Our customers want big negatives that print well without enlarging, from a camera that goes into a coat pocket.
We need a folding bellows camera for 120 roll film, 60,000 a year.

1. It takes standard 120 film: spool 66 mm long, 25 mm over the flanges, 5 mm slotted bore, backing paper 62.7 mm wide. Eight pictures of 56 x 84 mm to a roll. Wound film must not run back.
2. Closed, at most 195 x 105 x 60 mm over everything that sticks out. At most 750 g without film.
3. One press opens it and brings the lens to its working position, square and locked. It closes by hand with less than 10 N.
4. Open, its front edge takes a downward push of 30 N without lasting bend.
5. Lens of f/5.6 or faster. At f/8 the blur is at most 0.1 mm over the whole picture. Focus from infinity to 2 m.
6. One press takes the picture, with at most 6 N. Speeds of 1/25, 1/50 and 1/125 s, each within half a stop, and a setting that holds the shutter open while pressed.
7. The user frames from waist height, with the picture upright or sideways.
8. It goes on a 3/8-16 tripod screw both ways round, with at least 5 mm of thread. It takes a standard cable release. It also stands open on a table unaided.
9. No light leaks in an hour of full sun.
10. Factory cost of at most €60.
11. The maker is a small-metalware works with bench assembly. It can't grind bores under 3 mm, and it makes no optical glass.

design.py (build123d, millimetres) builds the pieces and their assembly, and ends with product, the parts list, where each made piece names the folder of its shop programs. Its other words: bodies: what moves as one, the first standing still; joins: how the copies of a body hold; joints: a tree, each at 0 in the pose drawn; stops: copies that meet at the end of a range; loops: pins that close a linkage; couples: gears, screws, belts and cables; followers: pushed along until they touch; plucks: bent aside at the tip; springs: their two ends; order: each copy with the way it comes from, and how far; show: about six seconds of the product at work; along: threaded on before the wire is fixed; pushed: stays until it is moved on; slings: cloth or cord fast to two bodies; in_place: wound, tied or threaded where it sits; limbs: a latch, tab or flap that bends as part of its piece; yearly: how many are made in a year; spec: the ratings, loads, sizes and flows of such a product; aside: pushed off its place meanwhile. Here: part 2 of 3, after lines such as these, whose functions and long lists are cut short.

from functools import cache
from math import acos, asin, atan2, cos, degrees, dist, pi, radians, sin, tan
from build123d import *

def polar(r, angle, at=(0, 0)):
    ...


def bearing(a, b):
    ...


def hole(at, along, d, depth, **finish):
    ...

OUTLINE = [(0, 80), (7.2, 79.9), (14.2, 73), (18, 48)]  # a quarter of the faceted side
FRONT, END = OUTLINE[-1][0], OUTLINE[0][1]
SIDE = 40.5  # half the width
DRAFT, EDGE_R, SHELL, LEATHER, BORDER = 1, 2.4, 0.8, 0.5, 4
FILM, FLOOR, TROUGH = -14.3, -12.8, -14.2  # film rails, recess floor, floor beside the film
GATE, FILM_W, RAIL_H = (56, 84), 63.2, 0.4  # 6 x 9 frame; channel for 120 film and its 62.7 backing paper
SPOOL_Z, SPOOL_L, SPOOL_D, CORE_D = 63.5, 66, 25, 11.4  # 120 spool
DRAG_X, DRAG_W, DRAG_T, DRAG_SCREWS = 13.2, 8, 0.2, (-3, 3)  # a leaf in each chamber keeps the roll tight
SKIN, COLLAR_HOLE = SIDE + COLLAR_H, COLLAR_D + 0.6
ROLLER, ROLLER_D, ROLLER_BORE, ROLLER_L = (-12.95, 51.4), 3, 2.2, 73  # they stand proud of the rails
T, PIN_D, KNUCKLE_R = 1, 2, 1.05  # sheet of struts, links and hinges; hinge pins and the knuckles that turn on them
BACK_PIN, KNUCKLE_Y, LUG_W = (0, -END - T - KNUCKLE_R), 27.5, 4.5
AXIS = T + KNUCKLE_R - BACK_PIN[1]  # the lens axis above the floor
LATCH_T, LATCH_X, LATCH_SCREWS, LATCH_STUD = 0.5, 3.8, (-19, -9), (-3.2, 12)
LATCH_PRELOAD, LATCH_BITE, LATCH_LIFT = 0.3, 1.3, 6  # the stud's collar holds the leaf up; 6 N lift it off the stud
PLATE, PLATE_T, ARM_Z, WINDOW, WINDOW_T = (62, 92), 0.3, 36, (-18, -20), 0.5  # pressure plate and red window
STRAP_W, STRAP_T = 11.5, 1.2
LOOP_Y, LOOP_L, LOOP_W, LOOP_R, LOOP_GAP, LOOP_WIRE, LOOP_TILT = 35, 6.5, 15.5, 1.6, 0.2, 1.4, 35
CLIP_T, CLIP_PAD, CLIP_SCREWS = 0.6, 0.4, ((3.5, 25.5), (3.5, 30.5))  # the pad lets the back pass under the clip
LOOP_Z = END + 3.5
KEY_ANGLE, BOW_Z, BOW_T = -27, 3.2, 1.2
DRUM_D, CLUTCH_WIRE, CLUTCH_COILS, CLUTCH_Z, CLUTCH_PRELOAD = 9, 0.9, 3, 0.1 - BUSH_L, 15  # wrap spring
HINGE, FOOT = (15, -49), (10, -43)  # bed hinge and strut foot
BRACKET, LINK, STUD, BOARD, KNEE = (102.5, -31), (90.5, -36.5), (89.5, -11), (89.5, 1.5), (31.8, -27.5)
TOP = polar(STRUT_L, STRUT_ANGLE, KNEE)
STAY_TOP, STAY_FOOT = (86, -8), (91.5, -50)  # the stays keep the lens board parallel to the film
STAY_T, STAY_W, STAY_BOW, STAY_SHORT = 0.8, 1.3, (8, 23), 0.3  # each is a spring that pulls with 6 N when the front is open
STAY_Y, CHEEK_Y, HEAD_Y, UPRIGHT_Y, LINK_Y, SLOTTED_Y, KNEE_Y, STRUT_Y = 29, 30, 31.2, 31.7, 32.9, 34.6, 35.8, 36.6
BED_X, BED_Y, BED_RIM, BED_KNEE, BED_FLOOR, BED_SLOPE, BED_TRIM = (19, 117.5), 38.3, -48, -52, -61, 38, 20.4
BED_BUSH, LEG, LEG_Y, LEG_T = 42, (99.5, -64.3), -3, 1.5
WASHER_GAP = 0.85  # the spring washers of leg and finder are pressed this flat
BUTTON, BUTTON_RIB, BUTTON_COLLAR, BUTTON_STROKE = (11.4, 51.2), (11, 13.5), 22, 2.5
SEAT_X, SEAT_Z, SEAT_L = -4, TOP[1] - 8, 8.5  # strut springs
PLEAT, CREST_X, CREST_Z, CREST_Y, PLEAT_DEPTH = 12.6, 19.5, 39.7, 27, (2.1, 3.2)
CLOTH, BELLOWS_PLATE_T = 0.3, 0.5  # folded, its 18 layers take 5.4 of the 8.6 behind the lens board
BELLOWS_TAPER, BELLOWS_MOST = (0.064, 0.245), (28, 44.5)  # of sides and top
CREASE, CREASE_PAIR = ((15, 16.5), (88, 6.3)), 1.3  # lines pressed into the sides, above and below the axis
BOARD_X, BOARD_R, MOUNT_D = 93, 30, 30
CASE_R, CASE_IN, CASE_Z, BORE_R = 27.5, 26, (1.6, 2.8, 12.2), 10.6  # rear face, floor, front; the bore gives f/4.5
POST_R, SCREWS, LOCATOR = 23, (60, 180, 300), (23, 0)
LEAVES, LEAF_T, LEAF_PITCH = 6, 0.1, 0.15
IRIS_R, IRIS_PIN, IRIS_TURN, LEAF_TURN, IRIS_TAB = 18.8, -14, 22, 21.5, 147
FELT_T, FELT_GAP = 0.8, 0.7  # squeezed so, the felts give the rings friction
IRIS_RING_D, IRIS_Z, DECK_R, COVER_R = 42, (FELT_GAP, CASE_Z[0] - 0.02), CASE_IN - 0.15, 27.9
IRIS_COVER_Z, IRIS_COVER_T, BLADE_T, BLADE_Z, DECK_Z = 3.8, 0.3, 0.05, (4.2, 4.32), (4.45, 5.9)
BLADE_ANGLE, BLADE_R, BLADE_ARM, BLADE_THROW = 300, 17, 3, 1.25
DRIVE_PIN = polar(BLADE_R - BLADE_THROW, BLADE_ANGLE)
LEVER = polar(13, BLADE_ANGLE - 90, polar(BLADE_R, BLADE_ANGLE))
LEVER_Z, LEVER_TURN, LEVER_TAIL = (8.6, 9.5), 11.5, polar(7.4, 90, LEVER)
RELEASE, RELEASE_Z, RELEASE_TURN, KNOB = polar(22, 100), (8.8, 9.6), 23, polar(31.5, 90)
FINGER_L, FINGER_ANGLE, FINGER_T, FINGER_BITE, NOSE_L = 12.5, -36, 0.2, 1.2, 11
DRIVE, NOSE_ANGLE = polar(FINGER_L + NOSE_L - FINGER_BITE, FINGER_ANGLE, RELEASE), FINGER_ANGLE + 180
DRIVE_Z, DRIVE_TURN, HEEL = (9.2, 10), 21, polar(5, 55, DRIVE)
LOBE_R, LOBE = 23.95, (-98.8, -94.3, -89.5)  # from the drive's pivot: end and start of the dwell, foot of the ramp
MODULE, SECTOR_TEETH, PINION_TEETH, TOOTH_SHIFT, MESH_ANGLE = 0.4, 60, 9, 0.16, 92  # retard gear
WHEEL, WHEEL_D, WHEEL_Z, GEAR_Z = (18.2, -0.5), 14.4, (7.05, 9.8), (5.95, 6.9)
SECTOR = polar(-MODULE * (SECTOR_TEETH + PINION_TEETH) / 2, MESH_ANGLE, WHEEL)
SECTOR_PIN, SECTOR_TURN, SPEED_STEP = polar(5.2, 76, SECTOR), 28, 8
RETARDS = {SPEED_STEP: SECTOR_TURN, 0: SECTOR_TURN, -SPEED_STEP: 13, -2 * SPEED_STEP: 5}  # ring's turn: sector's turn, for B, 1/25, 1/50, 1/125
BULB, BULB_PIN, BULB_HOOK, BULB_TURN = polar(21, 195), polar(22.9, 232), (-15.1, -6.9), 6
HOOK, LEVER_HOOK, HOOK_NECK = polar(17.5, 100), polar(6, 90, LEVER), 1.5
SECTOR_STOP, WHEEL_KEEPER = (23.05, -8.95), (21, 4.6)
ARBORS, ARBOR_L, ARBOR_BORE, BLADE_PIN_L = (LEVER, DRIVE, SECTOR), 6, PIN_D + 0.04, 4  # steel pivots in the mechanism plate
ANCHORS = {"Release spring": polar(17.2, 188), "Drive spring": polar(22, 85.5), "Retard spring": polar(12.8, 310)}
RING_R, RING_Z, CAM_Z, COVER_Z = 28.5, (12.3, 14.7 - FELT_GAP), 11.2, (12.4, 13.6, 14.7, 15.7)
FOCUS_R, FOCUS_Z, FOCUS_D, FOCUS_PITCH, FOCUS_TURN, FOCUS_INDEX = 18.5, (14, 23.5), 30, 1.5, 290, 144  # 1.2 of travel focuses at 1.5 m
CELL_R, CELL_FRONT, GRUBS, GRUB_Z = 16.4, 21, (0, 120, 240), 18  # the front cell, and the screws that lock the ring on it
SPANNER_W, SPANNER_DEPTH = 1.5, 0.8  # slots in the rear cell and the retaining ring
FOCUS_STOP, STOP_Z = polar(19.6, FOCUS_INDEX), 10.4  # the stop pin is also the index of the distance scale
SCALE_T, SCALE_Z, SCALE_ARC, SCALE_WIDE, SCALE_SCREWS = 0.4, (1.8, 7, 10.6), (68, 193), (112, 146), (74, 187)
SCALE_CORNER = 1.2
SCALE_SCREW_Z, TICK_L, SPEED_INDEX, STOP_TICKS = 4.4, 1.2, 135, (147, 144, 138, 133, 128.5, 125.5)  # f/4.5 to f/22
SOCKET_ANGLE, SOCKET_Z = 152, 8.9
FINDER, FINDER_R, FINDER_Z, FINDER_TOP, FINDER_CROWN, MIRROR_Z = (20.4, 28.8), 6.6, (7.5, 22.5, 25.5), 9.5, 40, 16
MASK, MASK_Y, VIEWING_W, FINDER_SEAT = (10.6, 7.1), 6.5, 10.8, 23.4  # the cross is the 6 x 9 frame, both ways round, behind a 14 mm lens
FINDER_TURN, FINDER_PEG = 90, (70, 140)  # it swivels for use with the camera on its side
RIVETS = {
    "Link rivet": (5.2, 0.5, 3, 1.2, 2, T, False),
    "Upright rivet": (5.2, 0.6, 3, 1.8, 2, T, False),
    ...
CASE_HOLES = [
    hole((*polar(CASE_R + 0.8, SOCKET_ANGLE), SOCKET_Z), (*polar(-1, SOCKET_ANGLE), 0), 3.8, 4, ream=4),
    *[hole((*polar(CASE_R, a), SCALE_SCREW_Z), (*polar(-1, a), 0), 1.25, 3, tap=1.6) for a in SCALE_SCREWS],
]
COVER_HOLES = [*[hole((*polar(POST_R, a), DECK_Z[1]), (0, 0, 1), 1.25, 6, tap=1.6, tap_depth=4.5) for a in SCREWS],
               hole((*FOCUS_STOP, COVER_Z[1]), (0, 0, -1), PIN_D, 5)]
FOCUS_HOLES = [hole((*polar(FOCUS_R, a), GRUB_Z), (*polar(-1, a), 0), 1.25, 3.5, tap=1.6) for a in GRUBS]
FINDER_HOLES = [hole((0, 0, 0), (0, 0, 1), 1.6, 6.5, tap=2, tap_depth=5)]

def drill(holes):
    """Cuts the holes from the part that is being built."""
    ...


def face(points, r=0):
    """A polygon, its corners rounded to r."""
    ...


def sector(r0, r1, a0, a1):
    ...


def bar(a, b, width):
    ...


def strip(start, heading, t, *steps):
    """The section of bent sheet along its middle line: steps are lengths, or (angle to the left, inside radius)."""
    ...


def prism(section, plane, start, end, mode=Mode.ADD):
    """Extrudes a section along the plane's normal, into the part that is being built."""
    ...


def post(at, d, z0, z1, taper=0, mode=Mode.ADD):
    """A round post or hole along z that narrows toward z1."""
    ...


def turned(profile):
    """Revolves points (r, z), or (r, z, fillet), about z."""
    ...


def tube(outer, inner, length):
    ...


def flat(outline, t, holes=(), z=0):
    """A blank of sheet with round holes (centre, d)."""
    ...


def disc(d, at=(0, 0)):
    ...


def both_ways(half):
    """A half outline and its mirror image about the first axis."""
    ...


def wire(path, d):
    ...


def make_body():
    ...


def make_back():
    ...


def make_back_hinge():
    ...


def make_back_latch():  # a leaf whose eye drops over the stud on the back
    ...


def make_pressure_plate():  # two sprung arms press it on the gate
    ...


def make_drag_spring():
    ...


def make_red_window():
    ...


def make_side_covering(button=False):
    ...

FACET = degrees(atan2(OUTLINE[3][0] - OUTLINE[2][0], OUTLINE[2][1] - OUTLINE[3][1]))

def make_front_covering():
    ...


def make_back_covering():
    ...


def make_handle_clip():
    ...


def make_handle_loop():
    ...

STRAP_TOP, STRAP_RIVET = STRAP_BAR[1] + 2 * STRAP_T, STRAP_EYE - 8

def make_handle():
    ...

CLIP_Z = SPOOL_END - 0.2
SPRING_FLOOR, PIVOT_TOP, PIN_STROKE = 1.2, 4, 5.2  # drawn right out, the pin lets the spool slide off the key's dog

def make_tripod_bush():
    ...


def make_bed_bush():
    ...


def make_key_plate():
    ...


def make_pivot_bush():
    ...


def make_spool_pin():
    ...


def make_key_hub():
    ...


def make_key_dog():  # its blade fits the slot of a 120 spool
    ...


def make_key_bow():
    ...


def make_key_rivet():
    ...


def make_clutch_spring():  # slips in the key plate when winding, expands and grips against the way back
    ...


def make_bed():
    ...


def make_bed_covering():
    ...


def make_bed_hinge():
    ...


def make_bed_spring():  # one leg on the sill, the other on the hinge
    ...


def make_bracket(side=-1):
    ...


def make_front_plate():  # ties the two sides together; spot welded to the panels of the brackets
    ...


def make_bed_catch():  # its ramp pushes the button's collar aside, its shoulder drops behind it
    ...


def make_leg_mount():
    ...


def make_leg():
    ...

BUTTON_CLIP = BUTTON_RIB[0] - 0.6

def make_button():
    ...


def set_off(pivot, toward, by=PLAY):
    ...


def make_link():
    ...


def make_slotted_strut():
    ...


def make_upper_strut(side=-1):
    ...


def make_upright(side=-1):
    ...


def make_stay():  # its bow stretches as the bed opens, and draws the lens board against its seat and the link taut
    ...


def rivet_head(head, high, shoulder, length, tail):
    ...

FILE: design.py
def make_rivet(name):
    head, high, shoulder, length, tail, grip, sunk = RIVETS[name]
    r = tail / 2
    peened = [(r, 0.4 - grip), (r + 0.45, -0.05 - grip), (0, -0.05 - grip)] if sunk else [(r, -grip), (1.5 * r, -grip), (1.3 * r, -grip - 0.45), (0, -grip - 0.45)]
    return turned(rivet_head(head, high, shoulder, length, tail) + peened)


def stud_tip(d, length):
    return [(0, length), (d / 2 - 0.2, length), (d / 2, length - 0.2)]


def make_stud(head, grip):
    """A stud whose tail is peened under its sheet."""
    r = head[-1][0]
    return turned(head + [(r, -grip), (1.5 * r, -grip), (1.3 * r, -grip - 0.4), (0, -grip - 0.4)])

LATCH_STUD_HEAD = stud_tip(2.6, LATCH_PRELOAD + LATCH_BITE) + [(1.3, LATCH_PRELOAD), (1.8, LATCH_PRELOAD), (2, 0.1), (2, 0), (0.7, 0)]
HOOK_STUD_HEAD, HOOK_GROOVE = stud_tip(1.8, 2.7) + [(0.9, 0), (0.6, 0)], (1.3, 2.1)  # a spring's eye lies in the groove
HOOK_GRIP = RELEASE_Z[1] - RELEASE_Z[0] + FINGER_T


def make_latch_stud():
    return make_stud(LATCH_STUD_HEAD, SHELL)


def hook_groove():
    return Pos(0, 0, HOOK_GROOVE[0]) * tube(3, HOOK_NECK, HOOK_GROOVE[1] - HOOK_GROOVE[0])


def make_hook_stud():
    return make_stud(HOOK_STUD_HEAD, HOOK_GRIP) - hook_groove()


# ---- Bellows
def bellows_rows():
    """Rows (x, half width, half height, corner) at the crests and valleys."""
    crest = lambda x: (CREST_Y - BELLOWS_TAPER[0] * (x - CREST_X), min(CREST_Z - BELLOWS_TAPER[1] * (x - CREST_X), BELLOWS_MOST[1]))
    rows = [(FLOOR + x, GATE[0] / 2 + flare, GATE[1] / 2 + 0.6, 1.5) for x, flare in ((0, 0.4), (1.4, 0))]
    for x in (CREST_X + k * PLEAT for k in range(-2, 6)):
        y, z = [c - d for c, d in zip(crest(x + PLEAT / 2), PLEAT_DEPTH)]
        rows += [(x + e * 1.2, *map(min, crest(x + e), BELLOWS_MOST), 4) for e in (-1, 1)] + [(x + PLEAT / 2 + e * 0.5, y, z, 4) for e in (-1, 1)]
    return rows + [(BOARD_X - T, y, z, 4)]


def pleated(rows, inset):
    with BuildPart() as p:
        for x, y, z, corner in rows:
            y, z, corner = y - inset, z - inset, corner - 0.6 * inset
            with BuildSketch(Plane.YZ.offset(x)):
                add(face(both_ways([(y, z - corner), (y - corner, z), (corner - y, z), (-y, z - corner)])))
        loft(ruled=True)
    return p.part


def bellows_room():
    """The inside, with the eye through which the shutter's mount passes."""
    rows, x = bellows_rows(), BOARD_X - T - CLOTH
    return pleated(rows[:-1] + [(x, *rows[-1][1:])], CLOTH * 1.1) + Plane.YZ.offset(x) * flat(disc(MOUNT_D + 0.4), 4)


def make_bellows():
    with BuildPart() as p:
        add(pleated(bellows_rows(), 0))
        with BuildPart(mode=Mode.SUBTRACT):
            for way in (1, -1):
                for off in (0, CREASE_PAIR):
                    prism(bar(*[(x, way * (z - off)) for x, z in CREASE], 0.4), Plane.XZ, -SIDE, SIDE)
            add(pleated(bellows_rows(), CLOTH / 3), mode=Mode.SUBTRACT)
        with BuildSketch(Plane.YZ.offset(FLOOR)):  # glued round the gate
            Rectangle(GATE[0] + 8, GATE[1] + 9)
        extrude(amount=CLOTH)
        add(bellows_room(), mode=Mode.SUBTRACT)
    return p.part


def make_bellows_plate():  # the retaining ring clamps the bellows between it and the lens board
    y, z, corner = [size - less for size, less in zip(bellows_rows()[-1][1:], (2 * CLOTH, 2 * CLOTH, 0))]
    return flat(face(both_ways([(y, z - corner), (y - corner, z), (corner - y, z), (-y, z - corner)]), 1), BELLOWS_PLATE_T, [((0, 0), MOUNT_D + 0.1)])


# ---- Lens board and shutter
def in_board(pivot):
    return (pivot[1], pivot[0] - BOARD_X)


def make_lens_board():
    r, low, high = 0.5, 4.5, 12  # the stays swing past under the roots of the ears
    with BuildPart() as p:
        prism(strip((-CHEEK_Y - T / 2, -10), 90, T, 10 - T - r, (-90, r), 2 * (CHEEK_Y - r), (-90, r), 10 - T - r), Plane.XZ, -high, high)
        ear = face([(high, -T - r), (high, -2.9), (high - 3.5, -2.9), (high - 3.5, -6.4), (-2, -6.4), (-5.5, -9.1), (-10.5, -9.1), (-10.5, -4), (-3, -T - r)])
        ear += disc(7, (high - 3.5, -2.9)) + face([(low, -2.9), (high, -2.9), (high, 1), (low, 1)])
        prism(ear, Plane.YZ, -SIDE, SIDE, Mode.INTERSECT)
        prism((disc(2 * BOARD_R) & face(both_ways([(-28.5, 40), (28.5, 40)]))) + face([(-28.5, 0), (28.5, 0), (28.5, high), (-28.5, high)]) + bar(FINDER, (15, 20), 7.6),
              Plane.XY, -T, 0)
        for at, d in (((0, 0), MOUNT_D + 0.1), (FINDER, 2.1), (LOCATOR, 1.3)):
            post(at, d, -T, 0, mode=Mode.SUBTRACT)
        prism(Pos(FINDER) * sector(2, 5, FINDER_PEG[0] - FINDER_TURN, FINDER_PEG[1]), Plane.XY, -T, 0, Mode.SUBTRACT)
        for pivot, d in ((BOARD, 1.5), (STAY_TOP, 2.1)):
            prism(disc(d, in_board(pivot)), Plane.YZ, -SIDE, SIDE, Mode.SUBTRACT)
    return p.part


LEAF_ANGLES = [k * 360 / LEAVES for k in range(LEAVES)]
TUBE_END, MOUNT_PITCH, REAR_D, REAR_PITCH = -4.8, 0.75, 27, 0.5


def arc_slot(r, a0, a1, width):
    return sector(r - width / 2, r + width / 2, a0, a1) + disc(width, polar(r, a0)) + disc(width, polar(r, a1))


def turn_about(point, centre, angle):
    return polar(dist(point, centre), bearing(centre, point) + angle, centre)


def release_notch():
    """Where the release passes the case's wall; its ends are the release's stops."""
    ends = [turn_about(KNOB, RELEASE, a) for a in (0, RELEASE_TURN)]
    return bar(RELEASE, ends[0], 4.1) + bar(RELEASE, ends[1], 4.1) + face([RELEASE, *ends])


@cache
def case_casting():
    rear, floor, front = CASE_Z
    with BuildPart() as p:
        add(turned([(12.8, TUBE_END), (MOUNT_D / 2 + 0.3, TUBE_END), (MOUNT_D / 2 + 0.4, 0), (16.5, 0), (16.5, rear), (CASE_R - 0.12, rear), (CASE_R, front),
                    (CASE_IN + 0.1, front), (CASE_IN - 0.1, floor, 0.4), (BORE_R, floor), (BORE_R, rear), (12.6, rear, 0.3)]))
        pad = face([(26.5, 2.4), (CASE_R + 0.8, 2.3), (CASE_R + 0.8, -2.3), (26.5, -2.4)])
        extrude(Plane.XY.offset(front) * pad.rotate(Axis.Z, SOCKET_ANGLE), SOCKET_Z - 2.4 - front, dir=(0, 0, 1), taper=0.6)
        for a in LEAF_ANGLES:
            post(polar(POST_R, a), 3.2, floor, IRIS_COVER_Z)
            prism(arc_slot(IRIS_R, a + IRIS_PIN - IRIS_TURN, a + IRIS_PIN, 1.5), Plane.XY, rear, floor, Mode.SUBTRACT)
        for a in SCREWS:
            post(polar(POST_R, a), 1.8, rear, IRIS_COVER_Z, mode=Mode.SUBTRACT)
        prism(release_notch(), Plane.XY, RELEASE_Z[0] - 0.2, front, Mode.SUBTRACT)
        post(LOCATOR, 1.9, rear, floor + 0.1, mode=Mode.SUBTRACT)  # a stud of the lens board keeps the case from turning
    return p.part


MOUNT = [(MOUNT_D / 2 - 0.4, TUBE_END), (MOUNT_D / 2, TUBE_END + 0.4), (MOUNT_D / 2, -2.2), (14.4, -2.2), (14.4, -1), (MOUNT_D / 2, -1), (MOUNT_D / 2, 0)]
REAR_BORE = [(REAR_D / 2, TUBE_END), (REAR_D / 2, 0.4), (REAR_D / 2 + 0.1, 0.4), (REAR_D / 2 + 0.1, 1.4)]


def make_shutter_case():
    with BuildPart() as p:
        add(case_casting())
        add(turned(MOUNT + [(17, 0), (17, TUBE_END)]), mode=Mode.SUBTRACT)
        add(turned(REAR_BORE + [(12, REAR_BORE[-1][1]), (12, TUBE_END)]), mode=Mode.SUBTRACT)
        drill(CASE_HOLES)
    return p.part


def make_iris_ring():
    with BuildPart() as p:
        prism(disc(IRIS_RING_D) + sector(20, 28.9, IRIS_TAB - 4, IRIS_TAB + 4) - disc(33.2), Plane.XY, *IRIS_Z)
        prism(sector(CASE_R + 0.55, 28.9, IRIS_TAB - 4, IRIS_TAB + 4), Plane.XY, IRIS_Z[1], 4.2)
        prism(sector(CASE_R, 30, IRIS_TAB - 0.8, IRIS_TAB + 0.8), Plane.XY, 3.2, 4.2, Mode.SUBTRACT)  # index
        for a in LEAF_ANGLES:
            post(polar(IRIS_R, a + IRIS_PIN), 1.4, IRIS_Z[1], IRIS_COVER_Z - 0.05)
    return p.part


LEAF_PIVOT = (POST_R, 0)
LEAF_SLOT = (polar(IRIS_R, IRIS_PIN), turn_about(polar(IRIS_R, IRIS_PIN - IRIS_TURN), LEAF_PIVOT, LEAF_TURN))


def make_iris_leaf():
    outline = sector(BORE_R, 17.5, -120, -8) + bar(LEAF_PIVOT, LEAF_SLOT[0], 5) + bar(*LEAF_SLOT, 4) + face([LEAF_SLOT[1], polar(15, -50), polar(15, -12)])
    return flat(outline - bar(*LEAF_SLOT, 1.5), LEAF_T, [(LEAF_PIVOT, 3.3)])


BLADE_PIVOTS = [turn_about((BLADE_R, s * BLADE_ARM), (0, 0), BLADE_ANGLE) for s in (1, -1)]
PIN_TRACK = (DRIVE_PIN, turn_about(DRIVE_PIN, LEVER, -LEVER_TURN))


def make_iris_cover():  # one opening clears the blades' three pins
    return flat(disc(2 * CASE_IN - 0.4) - bar(*PIN_TRACK, 1.9) - bar(*BLADE_PIVOTS, PIN_D + 0.2), IRIS_COVER_T,
                [((0, 0), 2 * BORE_R), *[(polar(POST_R, a), 1.8) for a in SCREWS]], IRIS_COVER_Z)


def make_blade():  # two, crossed like scissors, overlap across the bore
    pivot, r = (BLADE_R, BLADE_ARM), BORE_R + 1.2
    way = degrees(atan2(-BLADE_ARM, -BLADE_THROW))
    with BuildSketch() as s:
        Circle(r)
        add(face([(-r, 2.2), (r, 0.7), (r, r), (-r, r)]), mode=Mode.SUBTRACT)
        add(face([(8, 0.9), (15.8, 4.6), (18.6, 1.8), (16.8, -1.3), (14.6, -1.3), (13.8, -0.5), (8, -0.5)], 0.3) + disc(4, pivot))
        add(bar(polar(2.9, way, pivot), polar(3.45, way, pivot), 1.6), mode=Mode.SUBTRACT)
    return flat(s.sketch, BLADE_T, [(pivot, PIN_D + 0.1)], -BLADE_T / 2)


SHOULDER_D = 5.2
DRIVE_STOP = polar(1.2, NOSE_ANGLE + 90, polar(8, NOSE_ANGLE, DRIVE))
HUBS = ((LEVER, LEVER_Z[1]), (BULB, LEVER_Z[1]), (DRIVE, DRIVE_Z[1] + FINGER_T), (RELEASE, RELEASE_Z[1] + FINGER_T))  # pivots, and the tops of what turns on them

PLATE_HOLES = [hole((*at, DECK_Z[1]), (0, 0, -1), 1.8, 3, ream=PIN_D) for at in (*ARBORS, *BLADE_PIVOTS)]


@cache
def plate_casting():
    under, top = DECK_Z
    with BuildPart() as p:
        add(Pos(0, 0, under) * tube(2 * DECK_R, 2 * BORE_R, top - under))
        for at, z in HUBS:
            if at not in ARBORS:
                post(at, PIN_D - 0.1, RELEASE_Z[0] - 0.1 if at == RELEASE else top, z + 0.05, 0.55)
        post(RELEASE, SHOULDER_D, top, RELEASE_Z[0] - 0.02, 0.6)
        post(WHEEL, 1.4, top, WHEEL_Z[1], 0.55)
        post(DRIVE_STOP, 2.46, top, DRIVE_Z[1] - 0.1, 0.55)
        post(SECTOR_STOP, 2, top, GEAR_Z[1])  # stops the coasting sector by its flank
        for at in ANCHORS.values():
            post(at, 1.63, top, WHEEL_Z[1] - 0.1, 0.55)
        prism(bar(polar(0.15, BLADE_ANGLE, PIN_TRACK[0]), polar(-0.15, BLADE_ANGLE, PIN_TRACK[1]), 1.8), Plane.XY, under, top, Mode.SUBTRACT)  # its ends stop the blades
        for a in SCREWS:
            post(polar(POST_R, a), 3.2, under, IRIS_COVER_Z + IRIS_COVER_T)
            post(polar(POST_R, a), 1.8, IRIS_COVER_Z, top, mode=Mode.SUBTRACT)
    return p.part


def make_mechanism_plate():
    with BuildPart() as p:
        add(plate_casting())
        drill(PLATE_HOLES)
    return p.part


def hub(at, top, bore):
    """The long bearing of a lever, on a pivot of the mechanism plate."""
    post(at, 4, top, GEAR_Z[0], 0.6)
    post(at, bore, GEAR_Z[0], top, mode=Mode.SUBTRACT)


def ramped(section, at, down, z0, z1, low):
    """A lug with a steep back, whose top slopes at 35 degrees toward the direction down; at at, it is low high."""
    with BuildPart(mode=Mode.PRIVATE) as p:
        prism(section, Plane.XY, z0, z1)
        split(bisect_by=Plane((*at, low), z_dir=(*polar(sin(radians(35)), down), cos(radians(35)))), keep=Keep.BOTTOM)
    return p.part


def make_blade_lever(bore=ARBOR_BORE):
    under, top = LEVER_Z
    x, y = LEVER_TAIL
    with BuildPart() as p:
        prism(bar(LEVER, DRIVE_PIN, 2.6) + face([(x - 1.2, LEVER[1]), (x + 1.2, LEVER[1]), (x + 1.2, y), (x - 1.2, y)]), Plane.XY, under, top)
        add(ramped(disc(2, DRIVE_PIN), polar(1, -30, DRIVE_PIN), -30, top, DRIVE_Z[1] + 0.85, top + 0.1))  # the lobe rides over it while the drive is cocked
        post(DRIVE_PIN, 1.55, under, IRIS_COVER_Z + 0.1, 0.5)
        post(LEVER_HOOK, 1.6, under, GEAR_Z[0] + 0.1)
        hub(LEVER, top, bore)
    return p.part


def on_nose(r, u):
    return polar(u, NOSE_ANGLE - 90, polar(r, NOSE_ANGLE, DRIVE))


def make_drive_lever(bore=ARBOR_BORE):
    under, top = DRIVE_Z
    tip = face([on_nose(*q) for q in ((NOSE_L - 1.7, 0), (NOSE_L, 0), (NOSE_L - 0.15, 1.6), (NOSE_L - 1.7, 1.6))])
    with BuildPart() as p:
        prism(face([on_nose(*q) for q in ((0, -1.9), (6, 0), (NOSE_L - 1.7, 0), (NOSE_L - 1.7, 1.6), (0, 1.9))]) + bar(DRIVE, HEEL, 3.6), Plane.XY, under, top)
        add(ramped(tip, on_nose(NOSE_L, 1.6), NOSE_ANGLE - 90, under - 0.45, top + 0.2, under + 0.05))  # the release's finger pushes its back, and returns over its ramp
        post(HEEL, 1.3, under, top, mode=Mode.SUBTRACT)
        hub(DRIVE, top, bore)
    return p.part


def make_drive_finger():
    at = lambda r, angle: polar(r, angle, DRIVE)
    end, start, foot = LOBE
    push = bearing(DRIVE, SECTOR_PIN) - degrees(asin(1 / dist(DRIVE, SECTOR_PIN)))  # this edge meets the sector's pin
    with BuildSketch() as s:
        with BuildLine():
            Polyline(at(LOBE_R, end), at(21.6, end), at(17, -89.5), at(8, -86), at(1.6, -170), at(1.6, 10), at(14, push), at(20, push),
                     at(21.5, foot), at(LOBE_R, start))
            ThreePointArc(*[at(LOBE_R, a) for a in (start, (start + end) / 2, end)])
        make_face()
        add(bar(DRIVE, HEEL, 3.6) + disc(4.4, DRIVE))
    return flat(s.sketch, FINGER_T, [(DRIVE, PIN_D + 0.1), (HEEL, 1.3)], DRIVE_Z[1])


def gear_teeth(centre, count, angles, shift, backlash=0):
    """Involute teeth of 20 degrees at these angles, as they stand on the root circle."""
    r, involute = MODULE * count / 2, lambda a: tan(a) - a
    base, tip, root = r * cos(radians(20)), r + 0.9 * MODULE + shift, r - 1.25 * MODULE + shift
    thick = MODULE * pi / 2 + 2 * shift * tan(radians(20)) - backlash
    half = lambda q: degrees(thick / (2 * r) + involute(radians(20)) - involute(acos(base / q)))
    radii = [max(base, root) + (tip - max(base, root)) * f for f in (0, 0.45, 1)]
    with BuildSketch(mode=Mode.PRIVATE) as s:
        for a in angles:
            with BuildLine():
                left, right = [[polar(q, a + e * half(q), centre) for q in radii] for e in (1, -1)]
                ThreePointArc(left)
                ThreePointArc(right)
                Line(left[-1], right[-1])
                Polyline(left[0], centre, right[0])
            make_face()
    return s.sketch, root


def make_retard_sector(bore=ARBOR_BORE):
    angles = [MESH_ANGLE + k * 360 / SECTOR_TEETH for k in range(-5, 2)]
    teeth, root = gear_teeth(SECTOR, SECTOR_TEETH, angles, -TOOTH_SHIFT, 0.1)
    with BuildPart() as p:
        prism(teeth + Pos(SECTOR) * sector(1, root, angles[0] - 2.2, angles[-1] + 2.2) + bar(SECTOR, SECTOR_PIN, 3.8), Plane.XY, *GEAR_Z)
        post(SECTOR_PIN, 2.05, GEAR_Z[1], RING_Z[0] - 0.1, 0.5)  # the drive's finger pushes it; its top runs in the speed ring's cam
        post(SECTOR, 3.8, GEAR_Z[1], CAM_Z - 0.2, 0.6)
        post(SECTOR, bore, GEAR_Z[0], CAM_Z, mode=Mode.SUBTRACT)
    return p.part


def make_flywheel():
    teeth, root = gear_teeth(WHEEL, PINION_TEETH, [MESH_ANGLE + k * 360 / PINION_TEETH for k in range(PINION_TEETH)], TOOTH_SHIFT)
    with BuildPart() as p:
        prism(teeth + disc(2 * root, WHEEL), Plane.XY, GEAR_Z[0], WHEEL_Z[0])
        post(WHEEL, WHEEL_D, *WHEEL_Z, 0.6)
        post(WHEEL, 1.5, GEAR_Z[0], WHEEL_Z[1], mode=Mode.SUBTRACT)
    return p.part


ELBOW, FEELER_ANGLE = (-19.9, 1.5), 112
RELEASE_NOSE = polar(2, FEELER_ANGLE - 90, polar(4.8, FEELER_ANGLE, ELBOW))


def make_bulb_lever():  # follows the release; only on B does the speed ring let its tip drop behind the open blade lever's tail
    under, top = LEVER_Z
    prop = face([polar(r, a, BULB) for r, a in ((1.3, 65), (19.45, -18.3), (19.45, -23.2), (17, -26.7), (1.3, 245))])
    feeler = bar(BULB, ELBOW, 2) + bar(ELBOW, polar(5.2, FEELER_ANGLE, ELBOW), 2)
    with BuildPart() as p:
        prism(prop + feeler + bar(polar(9, -28, BULB), BULB_PIN, 2.2) + disc(2.2, BULB_HOOK), Plane.XY, under, top)
        post(BULB_PIN, 1.6, top, RING_Z[0] - 0.1)
        post(BULB_HOOK, 1.6, under, GEAR_Z[0] + 0.1)
        hub(BULB, top, PIN_D)
    return p.part


def make_release():
    outline = (disc(SHOULDER_D, RELEASE) + bar(RELEASE, KNOB, 4) + bar(RELEASE, HOOK, 4) + sector(22.5, 25.3, 101, 153.5)  # the cable's plunger meets the tail
               + bar(polar(23.5, 152), RELEASE_NOSE, 2))  # at rest this nose holds the bulb lever back
    return flat(outline, RELEASE_Z[1] - RELEASE_Z[0], [(RELEASE, PIN_D), (KNOB, 1.5), (HOOK, 1.3)], RELEASE_Z[0])


def make_release_finger():
    way = FINGER_ANGLE - 1.5
    tip = polar(FINGER_L, way, RELEASE)
    blade = face([RELEASE, tip, polar(0.4, way - 110, tip), polar(3, way - 90, RELEASE)])
    return flat(bar(RELEASE, HOOK, 4) + blade, FINGER_T, [(RELEASE, PIN_D), (HOOK, 1.3)], RELEASE_Z[1])


RELEASE_KNOB = [(0, 4.4), (1.9, 4.4), (2.2, 4.1), (2.2, 1.1), (1.9, 0.8), (1.4, 0.8), (1.4, 0), (0.7, 0)]
KNOB_FLUTED = (1.1, 4.1)


def make_release_knob():
    with BuildPart() as p:
        add(make_stud(RELEASE_KNOB, RELEASE_Z[1] - RELEASE_Z[0]))
        prism(disc(6) - disc(3), Plane.XY, *KNOB_FLUTED, Mode.SUBTRACT)
        prism(face(serrations(2.29, 0.18, 16)), Plane.XY, *KNOB_FLUTED)
    return p.part


def serrations(r, depth, teeth):
    return [polar(r - depth * (k % 2), k * 180 / teeth) for k in range(2 * teeth)]


def speed_cam():
    """The window for the sector's pin: its inner edge has a step for each speed."""
    pin = lambda ring, depth: turn_about(turn_about(SECTOR_PIN, SECTOR, depth), (0, 0), -ring)
    steps = [pin(ring + e, depth) for ring, depth in list(RETARDS.items())[1:] for e in (2, -2)]
    rest = [pin(ring, -2.5) for ring in range(min(RETARDS) - 2, max(RETARDS) + 3, 4)]
    return Face(face([pin(max(RETARDS) + 2, SECTOR_TURN), *steps[1:], *rest]).outer_wire().offset_2d(1))


def make_speed_ring():
    bore, under = 25, RING_Z[0]
    with BuildPart() as p:
        prism(face(serrations(RING_R, 0.35, 150)), Plane.XY, under, under + 1)
        post((0, 0), 2 * RING_R - 0.8, under + 1, RING_Z[1])
        prism(sector(RING_R - 1, RING_R + 1, SPEED_INDEX - 0.8, SPEED_INDEX + 0.8), Plane.XY, *RING_Z, Mode.SUBTRACT)  # index
        post((0, 0), 2 * CASE_IN - 0.1, CAM_Z, under)
        post((0, 0), 2 * bore, CAM_Z, RING_Z[1], mode=Mode.SUBTRACT)
        prism(sector(16, 25.5, -38.5, 0) - speed_cam(), Plane.XY, CAM_Z, under)
        prism(sector(23.9, 25.5, 228, 253), Plane.XY, CAM_Z, under)  # holds the bulb lever off, except on B
        for ring, lean in ((min(RETARDS), -5.9), (max(RETARDS), 5.9)):  # these meet a post of the cover at the ends of the scale
            prism(disc(2, polar(24.4, SCREWS[1] - ring - lean)), Plane.XY, CAM_Z, under)
    return p.part


CELL_SEAT = 27


@cache
def cover_casting():
    under, floor, flange, top = COVER_Z
    with BuildPart() as p:
        add(turned([(CELL_SEAT / 2, under), (24.8, under), (24.85, flange, 0.3), (COVER_R, flange), (COVER_R, top), (22.6, top), (22.2, floor, 0.5), (CELL_SEAT / 2, floor)]))
        for a in SCREWS:
            post(polar(POST_R, a), 3.4, under, DECK_Z[1], 0.8)
        for at, z in HUBS:  # these keep levers and springs on their posts
            post(at, SHOULDER_D if at == RELEASE else 3.8, under, z + 0.08, 0.6)
            if at in ARBORS:
                post(at, PIN_D + 0.1, z, DECK_Z[0] + ARBOR_L + 0.3, mode=Mode.SUBTRACT)
        for at in (ANCHORS["Release spring"], ANCHORS["Drive spring"], WHEEL_KEEPER):
            post(at, 2.4, under, WHEEL_Z[1] + 0.1)
        post(FOCUS_STOP, 4.2, under, STOP_Z)
    return p.part


def make_shutter_cover():
    with BuildPart() as p:
        add(cover_casting())
        drill(COVER_HOLES)
    return p.part


def make_scale_plate():
    z0, z1, z2 = SCALE_Z
    with BuildPart() as p:
        prism(sector(CASE_R, CASE_R + SCALE_T, *SCALE_ARC), Plane.XY, z0, z1 - 0.6)
        prism(sector(CASE_R, CASE_R + SCALE_T, *SCALE_WIDE), Plane.XY, z0, z2)
        fillet([e for e in p.edges().filter_by(GeomType.LINE) if e.length < 2 * SCALE_T and round(bearing((0, 0), tuple(e.center()))) % 360 in SCALE_ARC], SCALE_CORNER)
        for ticks, z in (([SPEED_INDEX + a for a in RETARDS], z2 - TICK_L), (STOP_TICKS, z0)):  # notched in the edges
            for a in ticks:
                prism(sector(27, 29, a - 0.5, a + 0.5), Plane.XY, z, z + TICK_L, Mode.SUBTRACT)
        drill([hole((*polar(CASE_R + 1, a), SCALE_SCREW_Z), (*polar(-1, a), 0), 1.8, 2) for a in SCALE_SCREWS])
    return p.part


CABLE_SOCKET = [(1.35, -2.2), (1.8, -2.2), (2.02, -1.8), (2.02, 0), (2.3, 0), (2.3, 1.4), (2.1, 1.6), (1.8, 1.6), (1.65, 1.3)]  # cut with the standard taper tap for cable releases
MIDDLE_CELL = [(11.55, 11.2), (CELL_SEAT / 2 - 0.05, 11.2), (CELL_SEAT / 2 - 0.05, COVER_Z[1]), (FOCUS_D / 2, COVER_Z[1]), (FOCUS_D / 2, 17.7), (FOCUS_D / 2 - 0.9, 18.6),
               (13, 18.6), (13, 16.4), (11.1, 16.4), (11.1, 15.7), (11.55, 15.7)]
FRONT_CELL = [(CELL_R, FOCUS_Z[0]), (CELL_R, CELL_FRONT), (13, CELL_FRONT), (13, 20.2), (13.55, 20.2), (13.55, 19), (FOCUS_D / 2 + 0.1, 19), (FOCUS_D / 2 + 0.1, 17.2),
              (FOCUS_D / 2, 17.2), (FOCUS_D / 2, FOCUS_Z[0])]
REAR_CELL = [(12.2, 0.6), (REAR_D / 2 - 0.3, 0.6), (REAR_D / 2, 0.3), (REAR_D / 2, -1.7), (13.1, -1.7), (13.1, TUBE_END), (14.3, TUBE_END), (14.3, -8.2), (12.8, -8.2),
             (12.8, -5.5), (12.2, -5.5)]
NUT_D, NUT_Z = 34, (-4.4, -T - CLOTH - BELLOWS_PLATE_T)  # the retaining ring


def make_cable_socket():
    return turned(CABLE_SOCKET)


def make_middle_cell():
    return turned(MIDDLE_CELL)


def make_front_cell():
    return turned(FRONT_CELL)


def slotted(ring):
    """With two slots in its rear face, for a lens spanner."""
    rear = ring.bounding_box().min.Z
    with BuildPart() as p:
        add(ring)
        prism(face(both_ways([(-20, SPANNER_W / 2), (20, SPANNER_W / 2)])), Plane.XY, rear, rear + SPANNER_DEPTH, Mode.SUBTRACT)
    return p.part


def make_rear_cell():
    return slotted(turned(REAR_CELL))


def make_retaining_ring():
    return slotted(Pos(0, 0, NUT_Z[0]) * tube(NUT_D, MOUNT_D, NUT_Z[1] - NUT_Z[0]))


FOCUS_LIP = (13.4, CELL_FRONT + 0.8)


@cache
def focus_casting():
    rear, front = FOCUS_Z
    r = FOCUS_R - 0.1
    with BuildPart() as p:
        add(turned([(CELL_R + 0.12, rear), (FOCUS_R, rear), (r, front - 1.2), (r - 0.4, front - 1.2), (r - 0.4, front), (CELL_R, front), FOCUS_LIP,
                    (FOCUS_LIP[0], CELL_FRONT), (CELL_R + 0.05, CELL_FRONT)]))
        prism(face(serrations(r, 0.3, 120)) - disc(34), Plane.XY, front - 1.2, front - 0.2)
        for a in (FOCUS_INDEX - FOCUS_TURN * k / 12 for k in range(13)):  # distance ticks
            prism(sector(r - 0.3, 20, a - 0.6, a + 0.6), Plane.XY, front - 2.9, front, Mode.SUBTRACT)
        prism(sector(18, 20.5, FOCUS_INDEX + 3, FOCUS_INDEX + 357.1 - FOCUS_TURN), Plane.XY, rear, rear + 1.2)  # meets the stop pin at infinity and at 1.5 m
    return p.part


def make_focus_ring():  # the front cell is turned until infinity is sharp; then the ring goes on at its stop, and is locked
    with BuildPart() as p:
        add(focus_casting())
        drill(FOCUS_HOLES)
    return p.part


MIRROR_SEAT = Plane((0, 0, MIRROR_Z - 1.4), x_dir=(1, 0, 0), z_dir=(0, 1, 1))
MASK_PLANE = Plane((0, MASK_Y, MIRROR_Z), x_dir=(1, 0, 0), z_dir=(0, 1, 0))


def finder_bore():
    """From the front lens to the mirror's seat."""
    with BuildPart() as p:
        post((0, 0), 10.4, FINDER_SEAT, FINDER_Z[0], 1)
        post((0, 0), 11.1, FINDER_SEAT, FINDER_Z[2])
        split(bisect_by=MIRROR_SEAT)
    return p.part


def finder_window():
    """The viewing lens's pocket, and under it the well whose cross-shaped mouth is the mask."""
    with BuildPart() as p:
        with BuildSketch(MASK_PLANE):
            Rectangle(*MASK)
            Rectangle(*MASK[::-1])
        extrude(amount=-MASK_Y, taper=0.6)
        split(bisect_by=MIRROR_SEAT)
        with BuildSketch(MASK_PLANE):
            Rectangle(VIEWING_W + 0.1, VIEWING_W + 0.1)
        extrude(amount=5)
    return p.part


@cache
def finder_casting():
    rear, front, rim = FINDER_Z
    with BuildPart() as p:
        with BuildSketch(Plane.XY.offset(front)):
            with BuildLine():
                FilletPolyline((FINDER_R, 0), (FINDER_R, FINDER_TOP + 0.3), (-FINDER_R, FINDER_TOP + 0.3), (-FINDER_R, 0), radius=1)
                ThreePointArc((-FINDER_R, 0), (0, -FINDER_R), (FINDER_R, 0))
            make_face()
        extrude(amount=rear - front, taper=0.7)
        prism(disc(2 * FINDER_CROWN, (FINDER_TOP - FINDER_CROWN, MIRROR_Z)), Plane.YZ, -8, 8, Mode.INTERSECT)
        split(bisect_by=Plane((0, 0, MIRROR_Z - 3.2), z_dir=(0, 1, 1)))
        post((0, 0), 2 * FINDER_R, front, rim, 5)
        post((0, 0), 8, MIRROR_Z + 1, 0, 1)
        prism(sector(2.05, 3.65, *FINDER_PEG), Plane.XY, 0.05 - T, 0)  # runs in a notch of the lens board
        add([finder_bore(), finder_window()], mode=Mode.SUBTRACT)
    return p.part


def make_finder():
    with BuildPart() as p:
        add(finder_casting())
        drill(FINDER_HOLES)
    return p.part


# ---- Coil springs: wire, outer d, active coils, free length, fitted length, ends
def hooked(wire_d, a, d_a, b, d_b):
    """The ends of a spring that pulls between two pins: its hooks bear on their far sides."""
    return set_off(a, b, -(d_a + wire_d) / 2), set_off(b, a, -(d_b + wire_d) / 2)


SHUTTER_SPRINGS = {  # then the two pins, each with its d
    "Closing spring": (0.25, 2.2, 24, 9.9, LEVER_HOOK, 1.6, BULB_HOOK, 1.6),  # 1.5 to 1.8 N
    "Release spring": (0.35, 2.6, 35, 16.8, HOOK, HOOK_NECK, ANCHORS["Release spring"], 1.6),  # 3.5 to 4.1 N
    "Drive spring": (0.4, 2.7, 25, 14.6, HEEL, HOOK_NECK, ANCHORS["Drive spring"], 1.6),  # 4.5 to 6 N
    "Retard spring": (0.2, 2.55, 19, 8.5, SECTOR_PIN, 2, ANCHORS["Retard spring"], 1.6),  # 0.2 to 0.35 N
}
PULLS = {name: hooked(sizes[0], *sizes[4:]) for name, sizes in SHUTTER_SPRINGS.items()}
PULL_Z = {**dict.fromkeys(PULLS, 7.33), "Retard spring": 8.2}
SPRINGS = {
    "Spool spring": (0.4, 6.1, 3, 11.3, SPRING_FLOOR - CLIP_Z - 0.6, "closed"),
    "Button spring": (0.35, 3.4, 6, 11, BUTTON_COLLAR - BUTTON_RIB[1], "closed"),
    "Strut spring": (0.3, 2.1, 12, 10.2, SEAT_L, "closed"),
    **{name: (*sizes[:4], dist(*PULLS[name]), "hooks") for name, sizes in SHUTTER_SPRINGS.items()},
}


def make_spring(name):
    wire_d, outer, _, _, length, ends = SPRINGS[name]
    if ends == "closed":
        return tube(outer, outer - 2 * wire_d, length)
    r = (outer - wire_d) / 2
    with BuildLine(Plane.XZ) as hook:
        Line((-r, 2 * r), (-r, r))
        ThreePointArc((-r, r), (0, 0), (r, r))
    with BuildPart() as p:
        add(Pos(0, 0, 2 * r - wire_d / 2) * tube(outer, outer - 2 * wire_d, length - 4 * r + wire_d))
        for end in (Pos(), Pos(0, 0, length) * Rot(180, 0, 0)):
            add(end * wire(hook.wire(), wire_d - 0.02))
    return p.part


FELTS = {"Iris felt": (39.6, 33.4), "Speed felt": (56, 49.9)}

def make_felt(name):
    return tube(*FELTS[name], FELT_T)


def make_roller():
    return tube(ROLLER_D, ROLLER_BORE, ROLLER_L)


PINS, PIN_GRIP = {"Back pin": 64.6, "Bed pin": 80, "Roller pin": 78}, 1.6  # lengths; the end that goes in last is upset and knurled


def pin_profile(name):
    r, length = PIN_D / 2, PINS[name]
    return [(0, 0), (r + 0.04, 0), (r + 0.04, PIN_GRIP), (r, PIN_GRIP + 0.2), (r, length - 0.4), (r - 0.2, length), (0, length)]


def make_pin(name):
    return turned(pin_profile(name))


# ---- Bought parts
def make_spring_pin():  # ISO 8752, 2 x 6
    return flat(disc(PIN_D) - disc(1.2) - face(both_ways([(0, 0.12), (2, 0.12)])), 6)


def make_pan_screw(d, length):
    return turned([(0, -length), (d / 2, -length), (d / 2, 0), (d, 0), (d, 0.36 * d), (0.6 * d, 0.8 * d), (0, 0.8 * d)])


def make_dowel(length, d=PIN_D):  # ISO 2338
    return turned([(0, 0), (0.4 * d, 0), (d / 2, 0.1 * d), (d / 2, length - 0.1 * d), (0.4 * d, length), (0, length)])


def make_grub_screw():  # ISO 4026, M1.6 x 2
    with BuildPart() as p:
        add(turned([(0, -2), (0.6, -2), (0.8, -1.8), (0.8, 0), (0, 0)]))
        prism(face([polar(0.4, a) for a in range(0, 360, 60)]), Plane.XY, -0.8, 0, Mode.SUBTRACT)
    return p.part


def make_instrument_screw():
    with BuildPart() as p:
        add(turned([(0, -1.8), (0.8, -1.8), (0.8, 0), (1.4, 0), (1.4, 0.3), (0.9, 0.6), (0, 0.6)]))
        prism(face(both_ways([(-2, 0.2), (2, 0.2)])), Plane.XY, 0.25, 1, Mode.SUBTRACT)
    return p.part


def make_solid_rivet(grip):
    head = [(1, 0), (1.75, 0), (1.45, 0.65), (0.8, 1.08), (0, 1.2)]
    return turned(head[::-1] + [(r, -grip - z) for r, z in head])


def make_e_clip(groove, outer, t):
    return flat(disc(outer) - disc(groove) - face(both_ways([(0, 0.4 * groove), (outer, 0.6 * groove)])), t)


def make_lens(d, vertex, thickness, r_front, r_rear):
    """Radii: positive if convex."""
    rims = []
    with BuildPart() as p:
        with BuildSketch(Plane.XZ):
            with BuildLine():
                for z, r in ((vertex, r_front), (vertex - thickness, -r_rear)):
                    rims.append((d / 2, z - r * (1 - cos(asin(d / 2 / r)))))
                    TangentArc((0, z), rims[-1], tangent=(1, 0))
                Line(rims)
                Line((0, vertex), (0, vertex - thickness))
            make_face()
        revolve(axis=Axis.Z)
    return p.part


def make_viewing_lens():
    with BuildPart() as p:
        add(make_lens(15.4, 3.1, 3.8, 18, 18))
        Box(VIEWING_W, VIEWING_W, 10, mode=Mode.INTERSECT)
    return p.part


def make_spool():
    half = [(2.55, SPOOL_L / 2), (SPOOL_D / 2, SPOOL_L / 2), (SPOOL_D / 2, SPOOL_L / 2 - 1.2), (CORE_D / 2, SPOOL_L / 2 - 1.2)]
    with BuildPart() as p:
        add(turned(both_ways(half)))
        for e in (-1, 1):
            prism(face(both_ways([(-4.9, 1.15), (4.9, 1.15)])), Plane.XY, e * SPOOL_L / 2, e * (SPOOL_L / 2 - 3), Mode.SUBTRACT)
    return p.part


# ---- Places
CAMERA = Pos(0, 0, AXIS)
SHUTTER = Location(Plane((BOARD_X, 0, AXIS), x_dir=(0, 1, 0), z_dir=(1, 0, 0)))
SIDES = (-1, 1)  # near, far


def across(pivot, y, way=-1):
    """At a pivot of the side view, with z pointing across the camera."""
    return Location(Plane((pivot[0], y, pivot[1] + AXIS), x_dir=(1, 0, 0), z_dir=(0, way, 0)))


def layer(y, side, t=T):
    return across((0, 0), -y if side < 0 else y + t)


def radial(r, angle, z):
    return SHUTTER * Location(Plane((*polar(r, angle), z), x_dir=(0, 0, 1), z_dir=(*polar(1, angle), 0)))


def pulling(name):
    a, b = PULLS[name]
    return SHUTTER * Location(Plane((*a, PULL_Z[name]), x_dir=(*polar(1, bearing(a, b) + 90), 0), z_dir=(*polar(1, bearing(a, b)), 0))) * make_spring(name)


def covering(side, way):
    return across((0, 0), side * SIDE, side) * Rot(0, 0, 90 - 90 * way) * Rot(0, DRAFT, 0)


def facet(end):
    way = polar(1, 90 + FACET)
    return CAMERA * Location(Plane((FRONT, 0, end * OUTLINE[3][1]), x_dir=(way[0], 0, end * way[1]), z_dir=(way[1], 0, -end * way[0])))


KEY = across((0, SPOOL_Z), -SKIN) * Rot(0, 0, KEY_ANGLE)
PIVOTS = [across((0, z), SKIN, 1) for z in (SPOOL_Z, -SPOOL_Z)]
FINDER_AT = SHUTTER * Pos(FINDER)
REARWARD = lambda x, y=0, z=0: CAMERA * Location(Plane((x, y, z), x_dir=(0, -1, 0), z_dir=(-1, 0, 0)))

if __name__ == "__main__":
    rivet = {name: make_rivet(name) for name in RIVETS}
    spring = {name: make_spring(name) for name in SPRINGS}
    side_covering, front_covering, spring_washer = make_side_covering(), make_front_covering(), tube(5, 2.2, 0.5)
    link, slotted_strut, stay, leaf, blade = make_link(), make_slotted_strut(), make_stay(), make_iris_leaf(), make_blade()
    assembly = Compound(children=[
        CAMERA * make_body(),  # Body-1
        CAMERA * make_back(),  # Back-1
        CAMERA * make_back_hinge(),  # Back hinge-1
        across(BACK_PIN, 32.3) * make_pin("Back pin"),  # Back pin-1
        Pos(0, 0, AXIS + END) * make_back_latch(),  # Back latch-1
        Pos(*LATCH_STUD, AXIS + END - 0.04) * make_latch_stud(),  # Latch stud-1
        *[Pos(LATCH_X, y, AXIS + END + LATCH_T) * make_pan_screw(1.6, 3) for y in LATCH_SCREWS],  # Top screw
        *[Pos(x, s * y, AXIS + END + CLIP_PAD + CLIP_T) * make_pan_screw(1.6, 3) for x, y in CLIP_SCREWS for s in SIDES],  # Top screw
        REARWARD(FILM) * make_pressure_plate(),  # Pressure plate-1
        *[REARWARD(-FRONT, 0, s * ARM_Z) * make_solid_rivet(SHELL + PLATE_T) for s in SIDES],  # Plate rivet
        REARWARD(SHELL - FRONT + WINDOW_T, *WINDOW) * make_red_window(),  # Red window-1
        *[REARWARD(DRAG_X, 0, z) * make_drag_spring() for z in (SPOOL_Z, -SPOOL_Z)],  # Drag spring
        *[REARWARD(DRAG_X - DRAG_T, y, z) * make_instrument_screw() for z in (SPOOL_Z, -SPOOL_Z) for y in DRAG_SCREWS],  # Drag screw
        *[covering(s, way) * side_covering for s, way in ((-1, 1), (-1, -1), (1, -1))],  # Side covering
        covering(1, 1) * make_side_covering(button=True),  # Button covering-1
        *[facet(e) * front_covering for e in SIDES],  # Front covering
        CAMERA * make_back_covering(),  # Back covering-1
        Pos(0, 0, AXIS + END + CLIP_PAD) * make_handle_clip().mirror(Plane.XZ),  # Near clip-1
        Pos(0, 0, AXIS + END + CLIP_PAD) * make_handle_clip(),  # Far clip-1
        *[Rot(0, 0, 90 - 90 * s) * Pos(0, LOOP_Y, AXIS + LOOP_Z) * Rot(-LOOP_TILT, 0, 0) * make_handle_loop() for s in SIDES],  # Handle loop
        CAMERA * make_handle(),  # Handle-1
        *[CAMERA * Pos(0, s * STRAP_RIVET, STRAP_TOP) * make_solid_rivet(2 * STRAP_T + 0.1) for s in SIDES],  # Handle rivet
        *[across((ROLLER[0], e * ROLLER[1]), ROLLER_L / 2) * make_roller() for e in SIDES],  # Roller
        *[across((ROLLER[0], e * ROLLER[1]), 39) * make_pin("Roller pin") for e in SIDES],  # Roller pin
        across((0, -SPOOL_Z), -SKIN) * make_tripod_bush(),  # Tripod bush-1
        CAMERA * Pos(BED_BUSH, 0, BED_FLOOR) * Rot(180, 0, 0) * make_bed_bush(),  # Bed bush-1
        KEY * make_key_plate(),  # Key plate-1
        KEY * make_key_hub(),  # Key hub-1
        KEY * make_key_dog(),  # Key dog-1
        KEY * make_key_bow(),  # Key bow-1
        KEY * make_key_rivet(),  # Key rivet-1
        KEY * Pos(0, 0, CLUTCH_Z) * make_clutch_spring(),  # Clutch spring-1
        KEY * Pos(0, 0, -SKIN) * make_spool(),  # Spool-1
        *[at * make_pivot_bush() for at in PIVOTS],  # Pivot bush
        *[at * make_spool_pin() for at in PIVOTS],  # Spool pin
        *[at * Pos(0, 0, CLIP_Z) * make_e_clip(3.2, 7, 0.6) for at in PIVOTS],  # Spool clip
        *[at * Pos(0, 0, CLIP_Z + 0.6) * spring["Spool spring"] for at in PIVOTS],  # Spool spring
        CAMERA * make_bed(),  # Bed-1
        CAMERA * make_bed_covering(),  # Bed covering-1
        CAMERA * make_bed_hinge(),  # Bed hinge-1
        across(HINGE, 40) * make_pin("Bed pin"),  # Bed pin-1
        across(HINGE, 0) * make_bed_spring(),  # Bed spring-1
        across((0, 0), 0) * make_bracket(-1),  # Near bracket-1
        across((0, 0), 0) * make_bracket(1),  # Far bracket-1
        CAMERA * make_front_plate(),  # Front plate-1
        CAMERA * make_bed_catch(),  # Bed catch-1
        CAMERA * Pos(LEG[0], LEG_Y, LEG[1]) * make_leg_mount(),  # Leg mount-1
        across(LEG, LEG_Y) * make_leg(),  # Leg-1
        across(LEG, LEG_Y - LEG_T) * spring_washer,  # Spring washer-1
        across(LEG, LEG_Y - LEG_T - WASHER_GAP) * make_solid_rivet(LEG_T + SHELL + WASHER_GAP),  # Leg rivet-1
        across(BUTTON, 0, 1) * make_button(),  # Button-1
        across(BUTTON, BUTTON_RIB[1], 1) * spring["Button spring"],  # Button spring-1
        across(BUTTON, BUTTON_CLIP + 0.03, 1) * Rot(0, 0, 180) * make_e_clip(1.5, 4, 0.4),  # Button clip-1
        *[layer(LINK_Y, s) * link for s in SIDES],  # Link
        *[layer(SLOTTED_Y, s) * slotted_strut for s in SIDES],  # Slotted strut
        *[layer(STAY_Y, s, STAY_T) * stay for s in SIDES],  # Stay
        across((0, 0), 0) * make_upper_strut(-1),  # Near strut-1
        across((0, 0), 0) * make_upper_strut(1),  # Far strut-1
        across((0, 0), 0) * make_upright(-1),  # Near upright-1
        across((0, 0), 0) * make_upright(1),  # Far upright-1
        *[Pos(SEAT_X, s * (STRUT_Y + T / 2), AXIS + SEAT_Z) * Rot(0, 90, 0) * spring["Strut spring"] for s in SIDES],  # Strut spring
        *[across(LINK, s * (UPRIGHT_Y + T), s) * rivet["Link rivet"] for s in SIDES],  # Link rivet
        *[across(BRACKET, s * (CHEEK_Y + T), s) * rivet["Upright rivet"] for s in SIDES],  # Upright rivet
        *[across(STUD, s * (LINK_Y + T), s) * rivet["Slot stud"] for s in SIDES],  # Slot stud
        *[across(KNEE, s * KNEE_Y, -s) * rivet["Lock stud"] for s in SIDES],  # Lock stud
        *[across(BOARD, s * (CHEEK_Y + T), s) * rivet["Board rivet"] for s in SIDES],  # Board rivet
        *[across(STAY_FOOT, s * CHEEK_Y, -s) * rivet["Board rivet"] for s in SIDES],  # Board rivet
        *[across(STAY_TOP, s * (STAY_Y + STAY_T), s) * rivet["Stay rivet"] for s in SIDES],  # Stay rivet
        *[across(FOOT, s * (SLOTTED_Y + T + 0.1), -s) * rivet["Foot rivet"] for s in SIDES],  # Foot rivet
        *[across(TOP, s * (STRUT_Y + T + 0.1), -s) * rivet["Strut rivet"] for s in SIDES],  # Strut rivet
        *[across(at, s * (y + T + 0.1), s) * tube(7, 3.2, 0.5) for at, y in ((BRACKET, CHEEK_Y), (FOOT, LINK_Y)) for s in SIDES],  # Washer
        CAMERA * make_bellows(),  # Bellows-1
        SHUTTER * Pos(0, 0, NUT_Z[1]) * make_bellows_plate(),  # Bellows plate-1
        SHUTTER * make_retaining_ring(),  # Retaining ring-1
        SHUTTER * make_lens_board(),  # Lens board-1
        SHUTTER * make_shutter_case(),  # Shutter case-1
        SHUTTER * make_iris_ring(),  # Iris ring-1
        SHUTTER * Pos(LOCATOR) * make_hook_stud(),  # Hook stud-1
        SHUTTER * Pos(0, 0, (IRIS_Z[0] - FELT_T) / 2) * make_felt("Iris felt"),  # Iris felt-1
        *[SHUTTER * Pos(0, 0, CASE_Z[1] + 0.05 + k * LEAF_PITCH) * Rot(0, 0, a) * leaf for k, a in enumerate(LEAF_ANGLES)],  # Iris leaf
        SHUTTER * make_iris_cover(),  # Iris cover-1
        *[SHUTTER * Pos(0, 0, z) * Rot(0, 0, BLADE_ANGLE) * Rot(180 * k, 0, 0) * blade for k, z in enumerate(BLADE_Z)],  # Blade
        SHUTTER * make_mechanism_plate(),  # Mechanism plate-1
        *[SHUTTER * Pos(*at, DECK_Z[0]) * make_dowel(ARBOR_L) for at in ARBORS],  # Arbor
        *[SHUTTER * Pos(*at, IRIS_COVER_Z + 0.05) * make_dowel(BLADE_PIN_L) for at in BLADE_PIVOTS],  # Blade pin
        SHUTTER * make_blade_lever(),  # Blade lever-1
        SHUTTER * make_bulb_lever(),  # Bulb lever-1
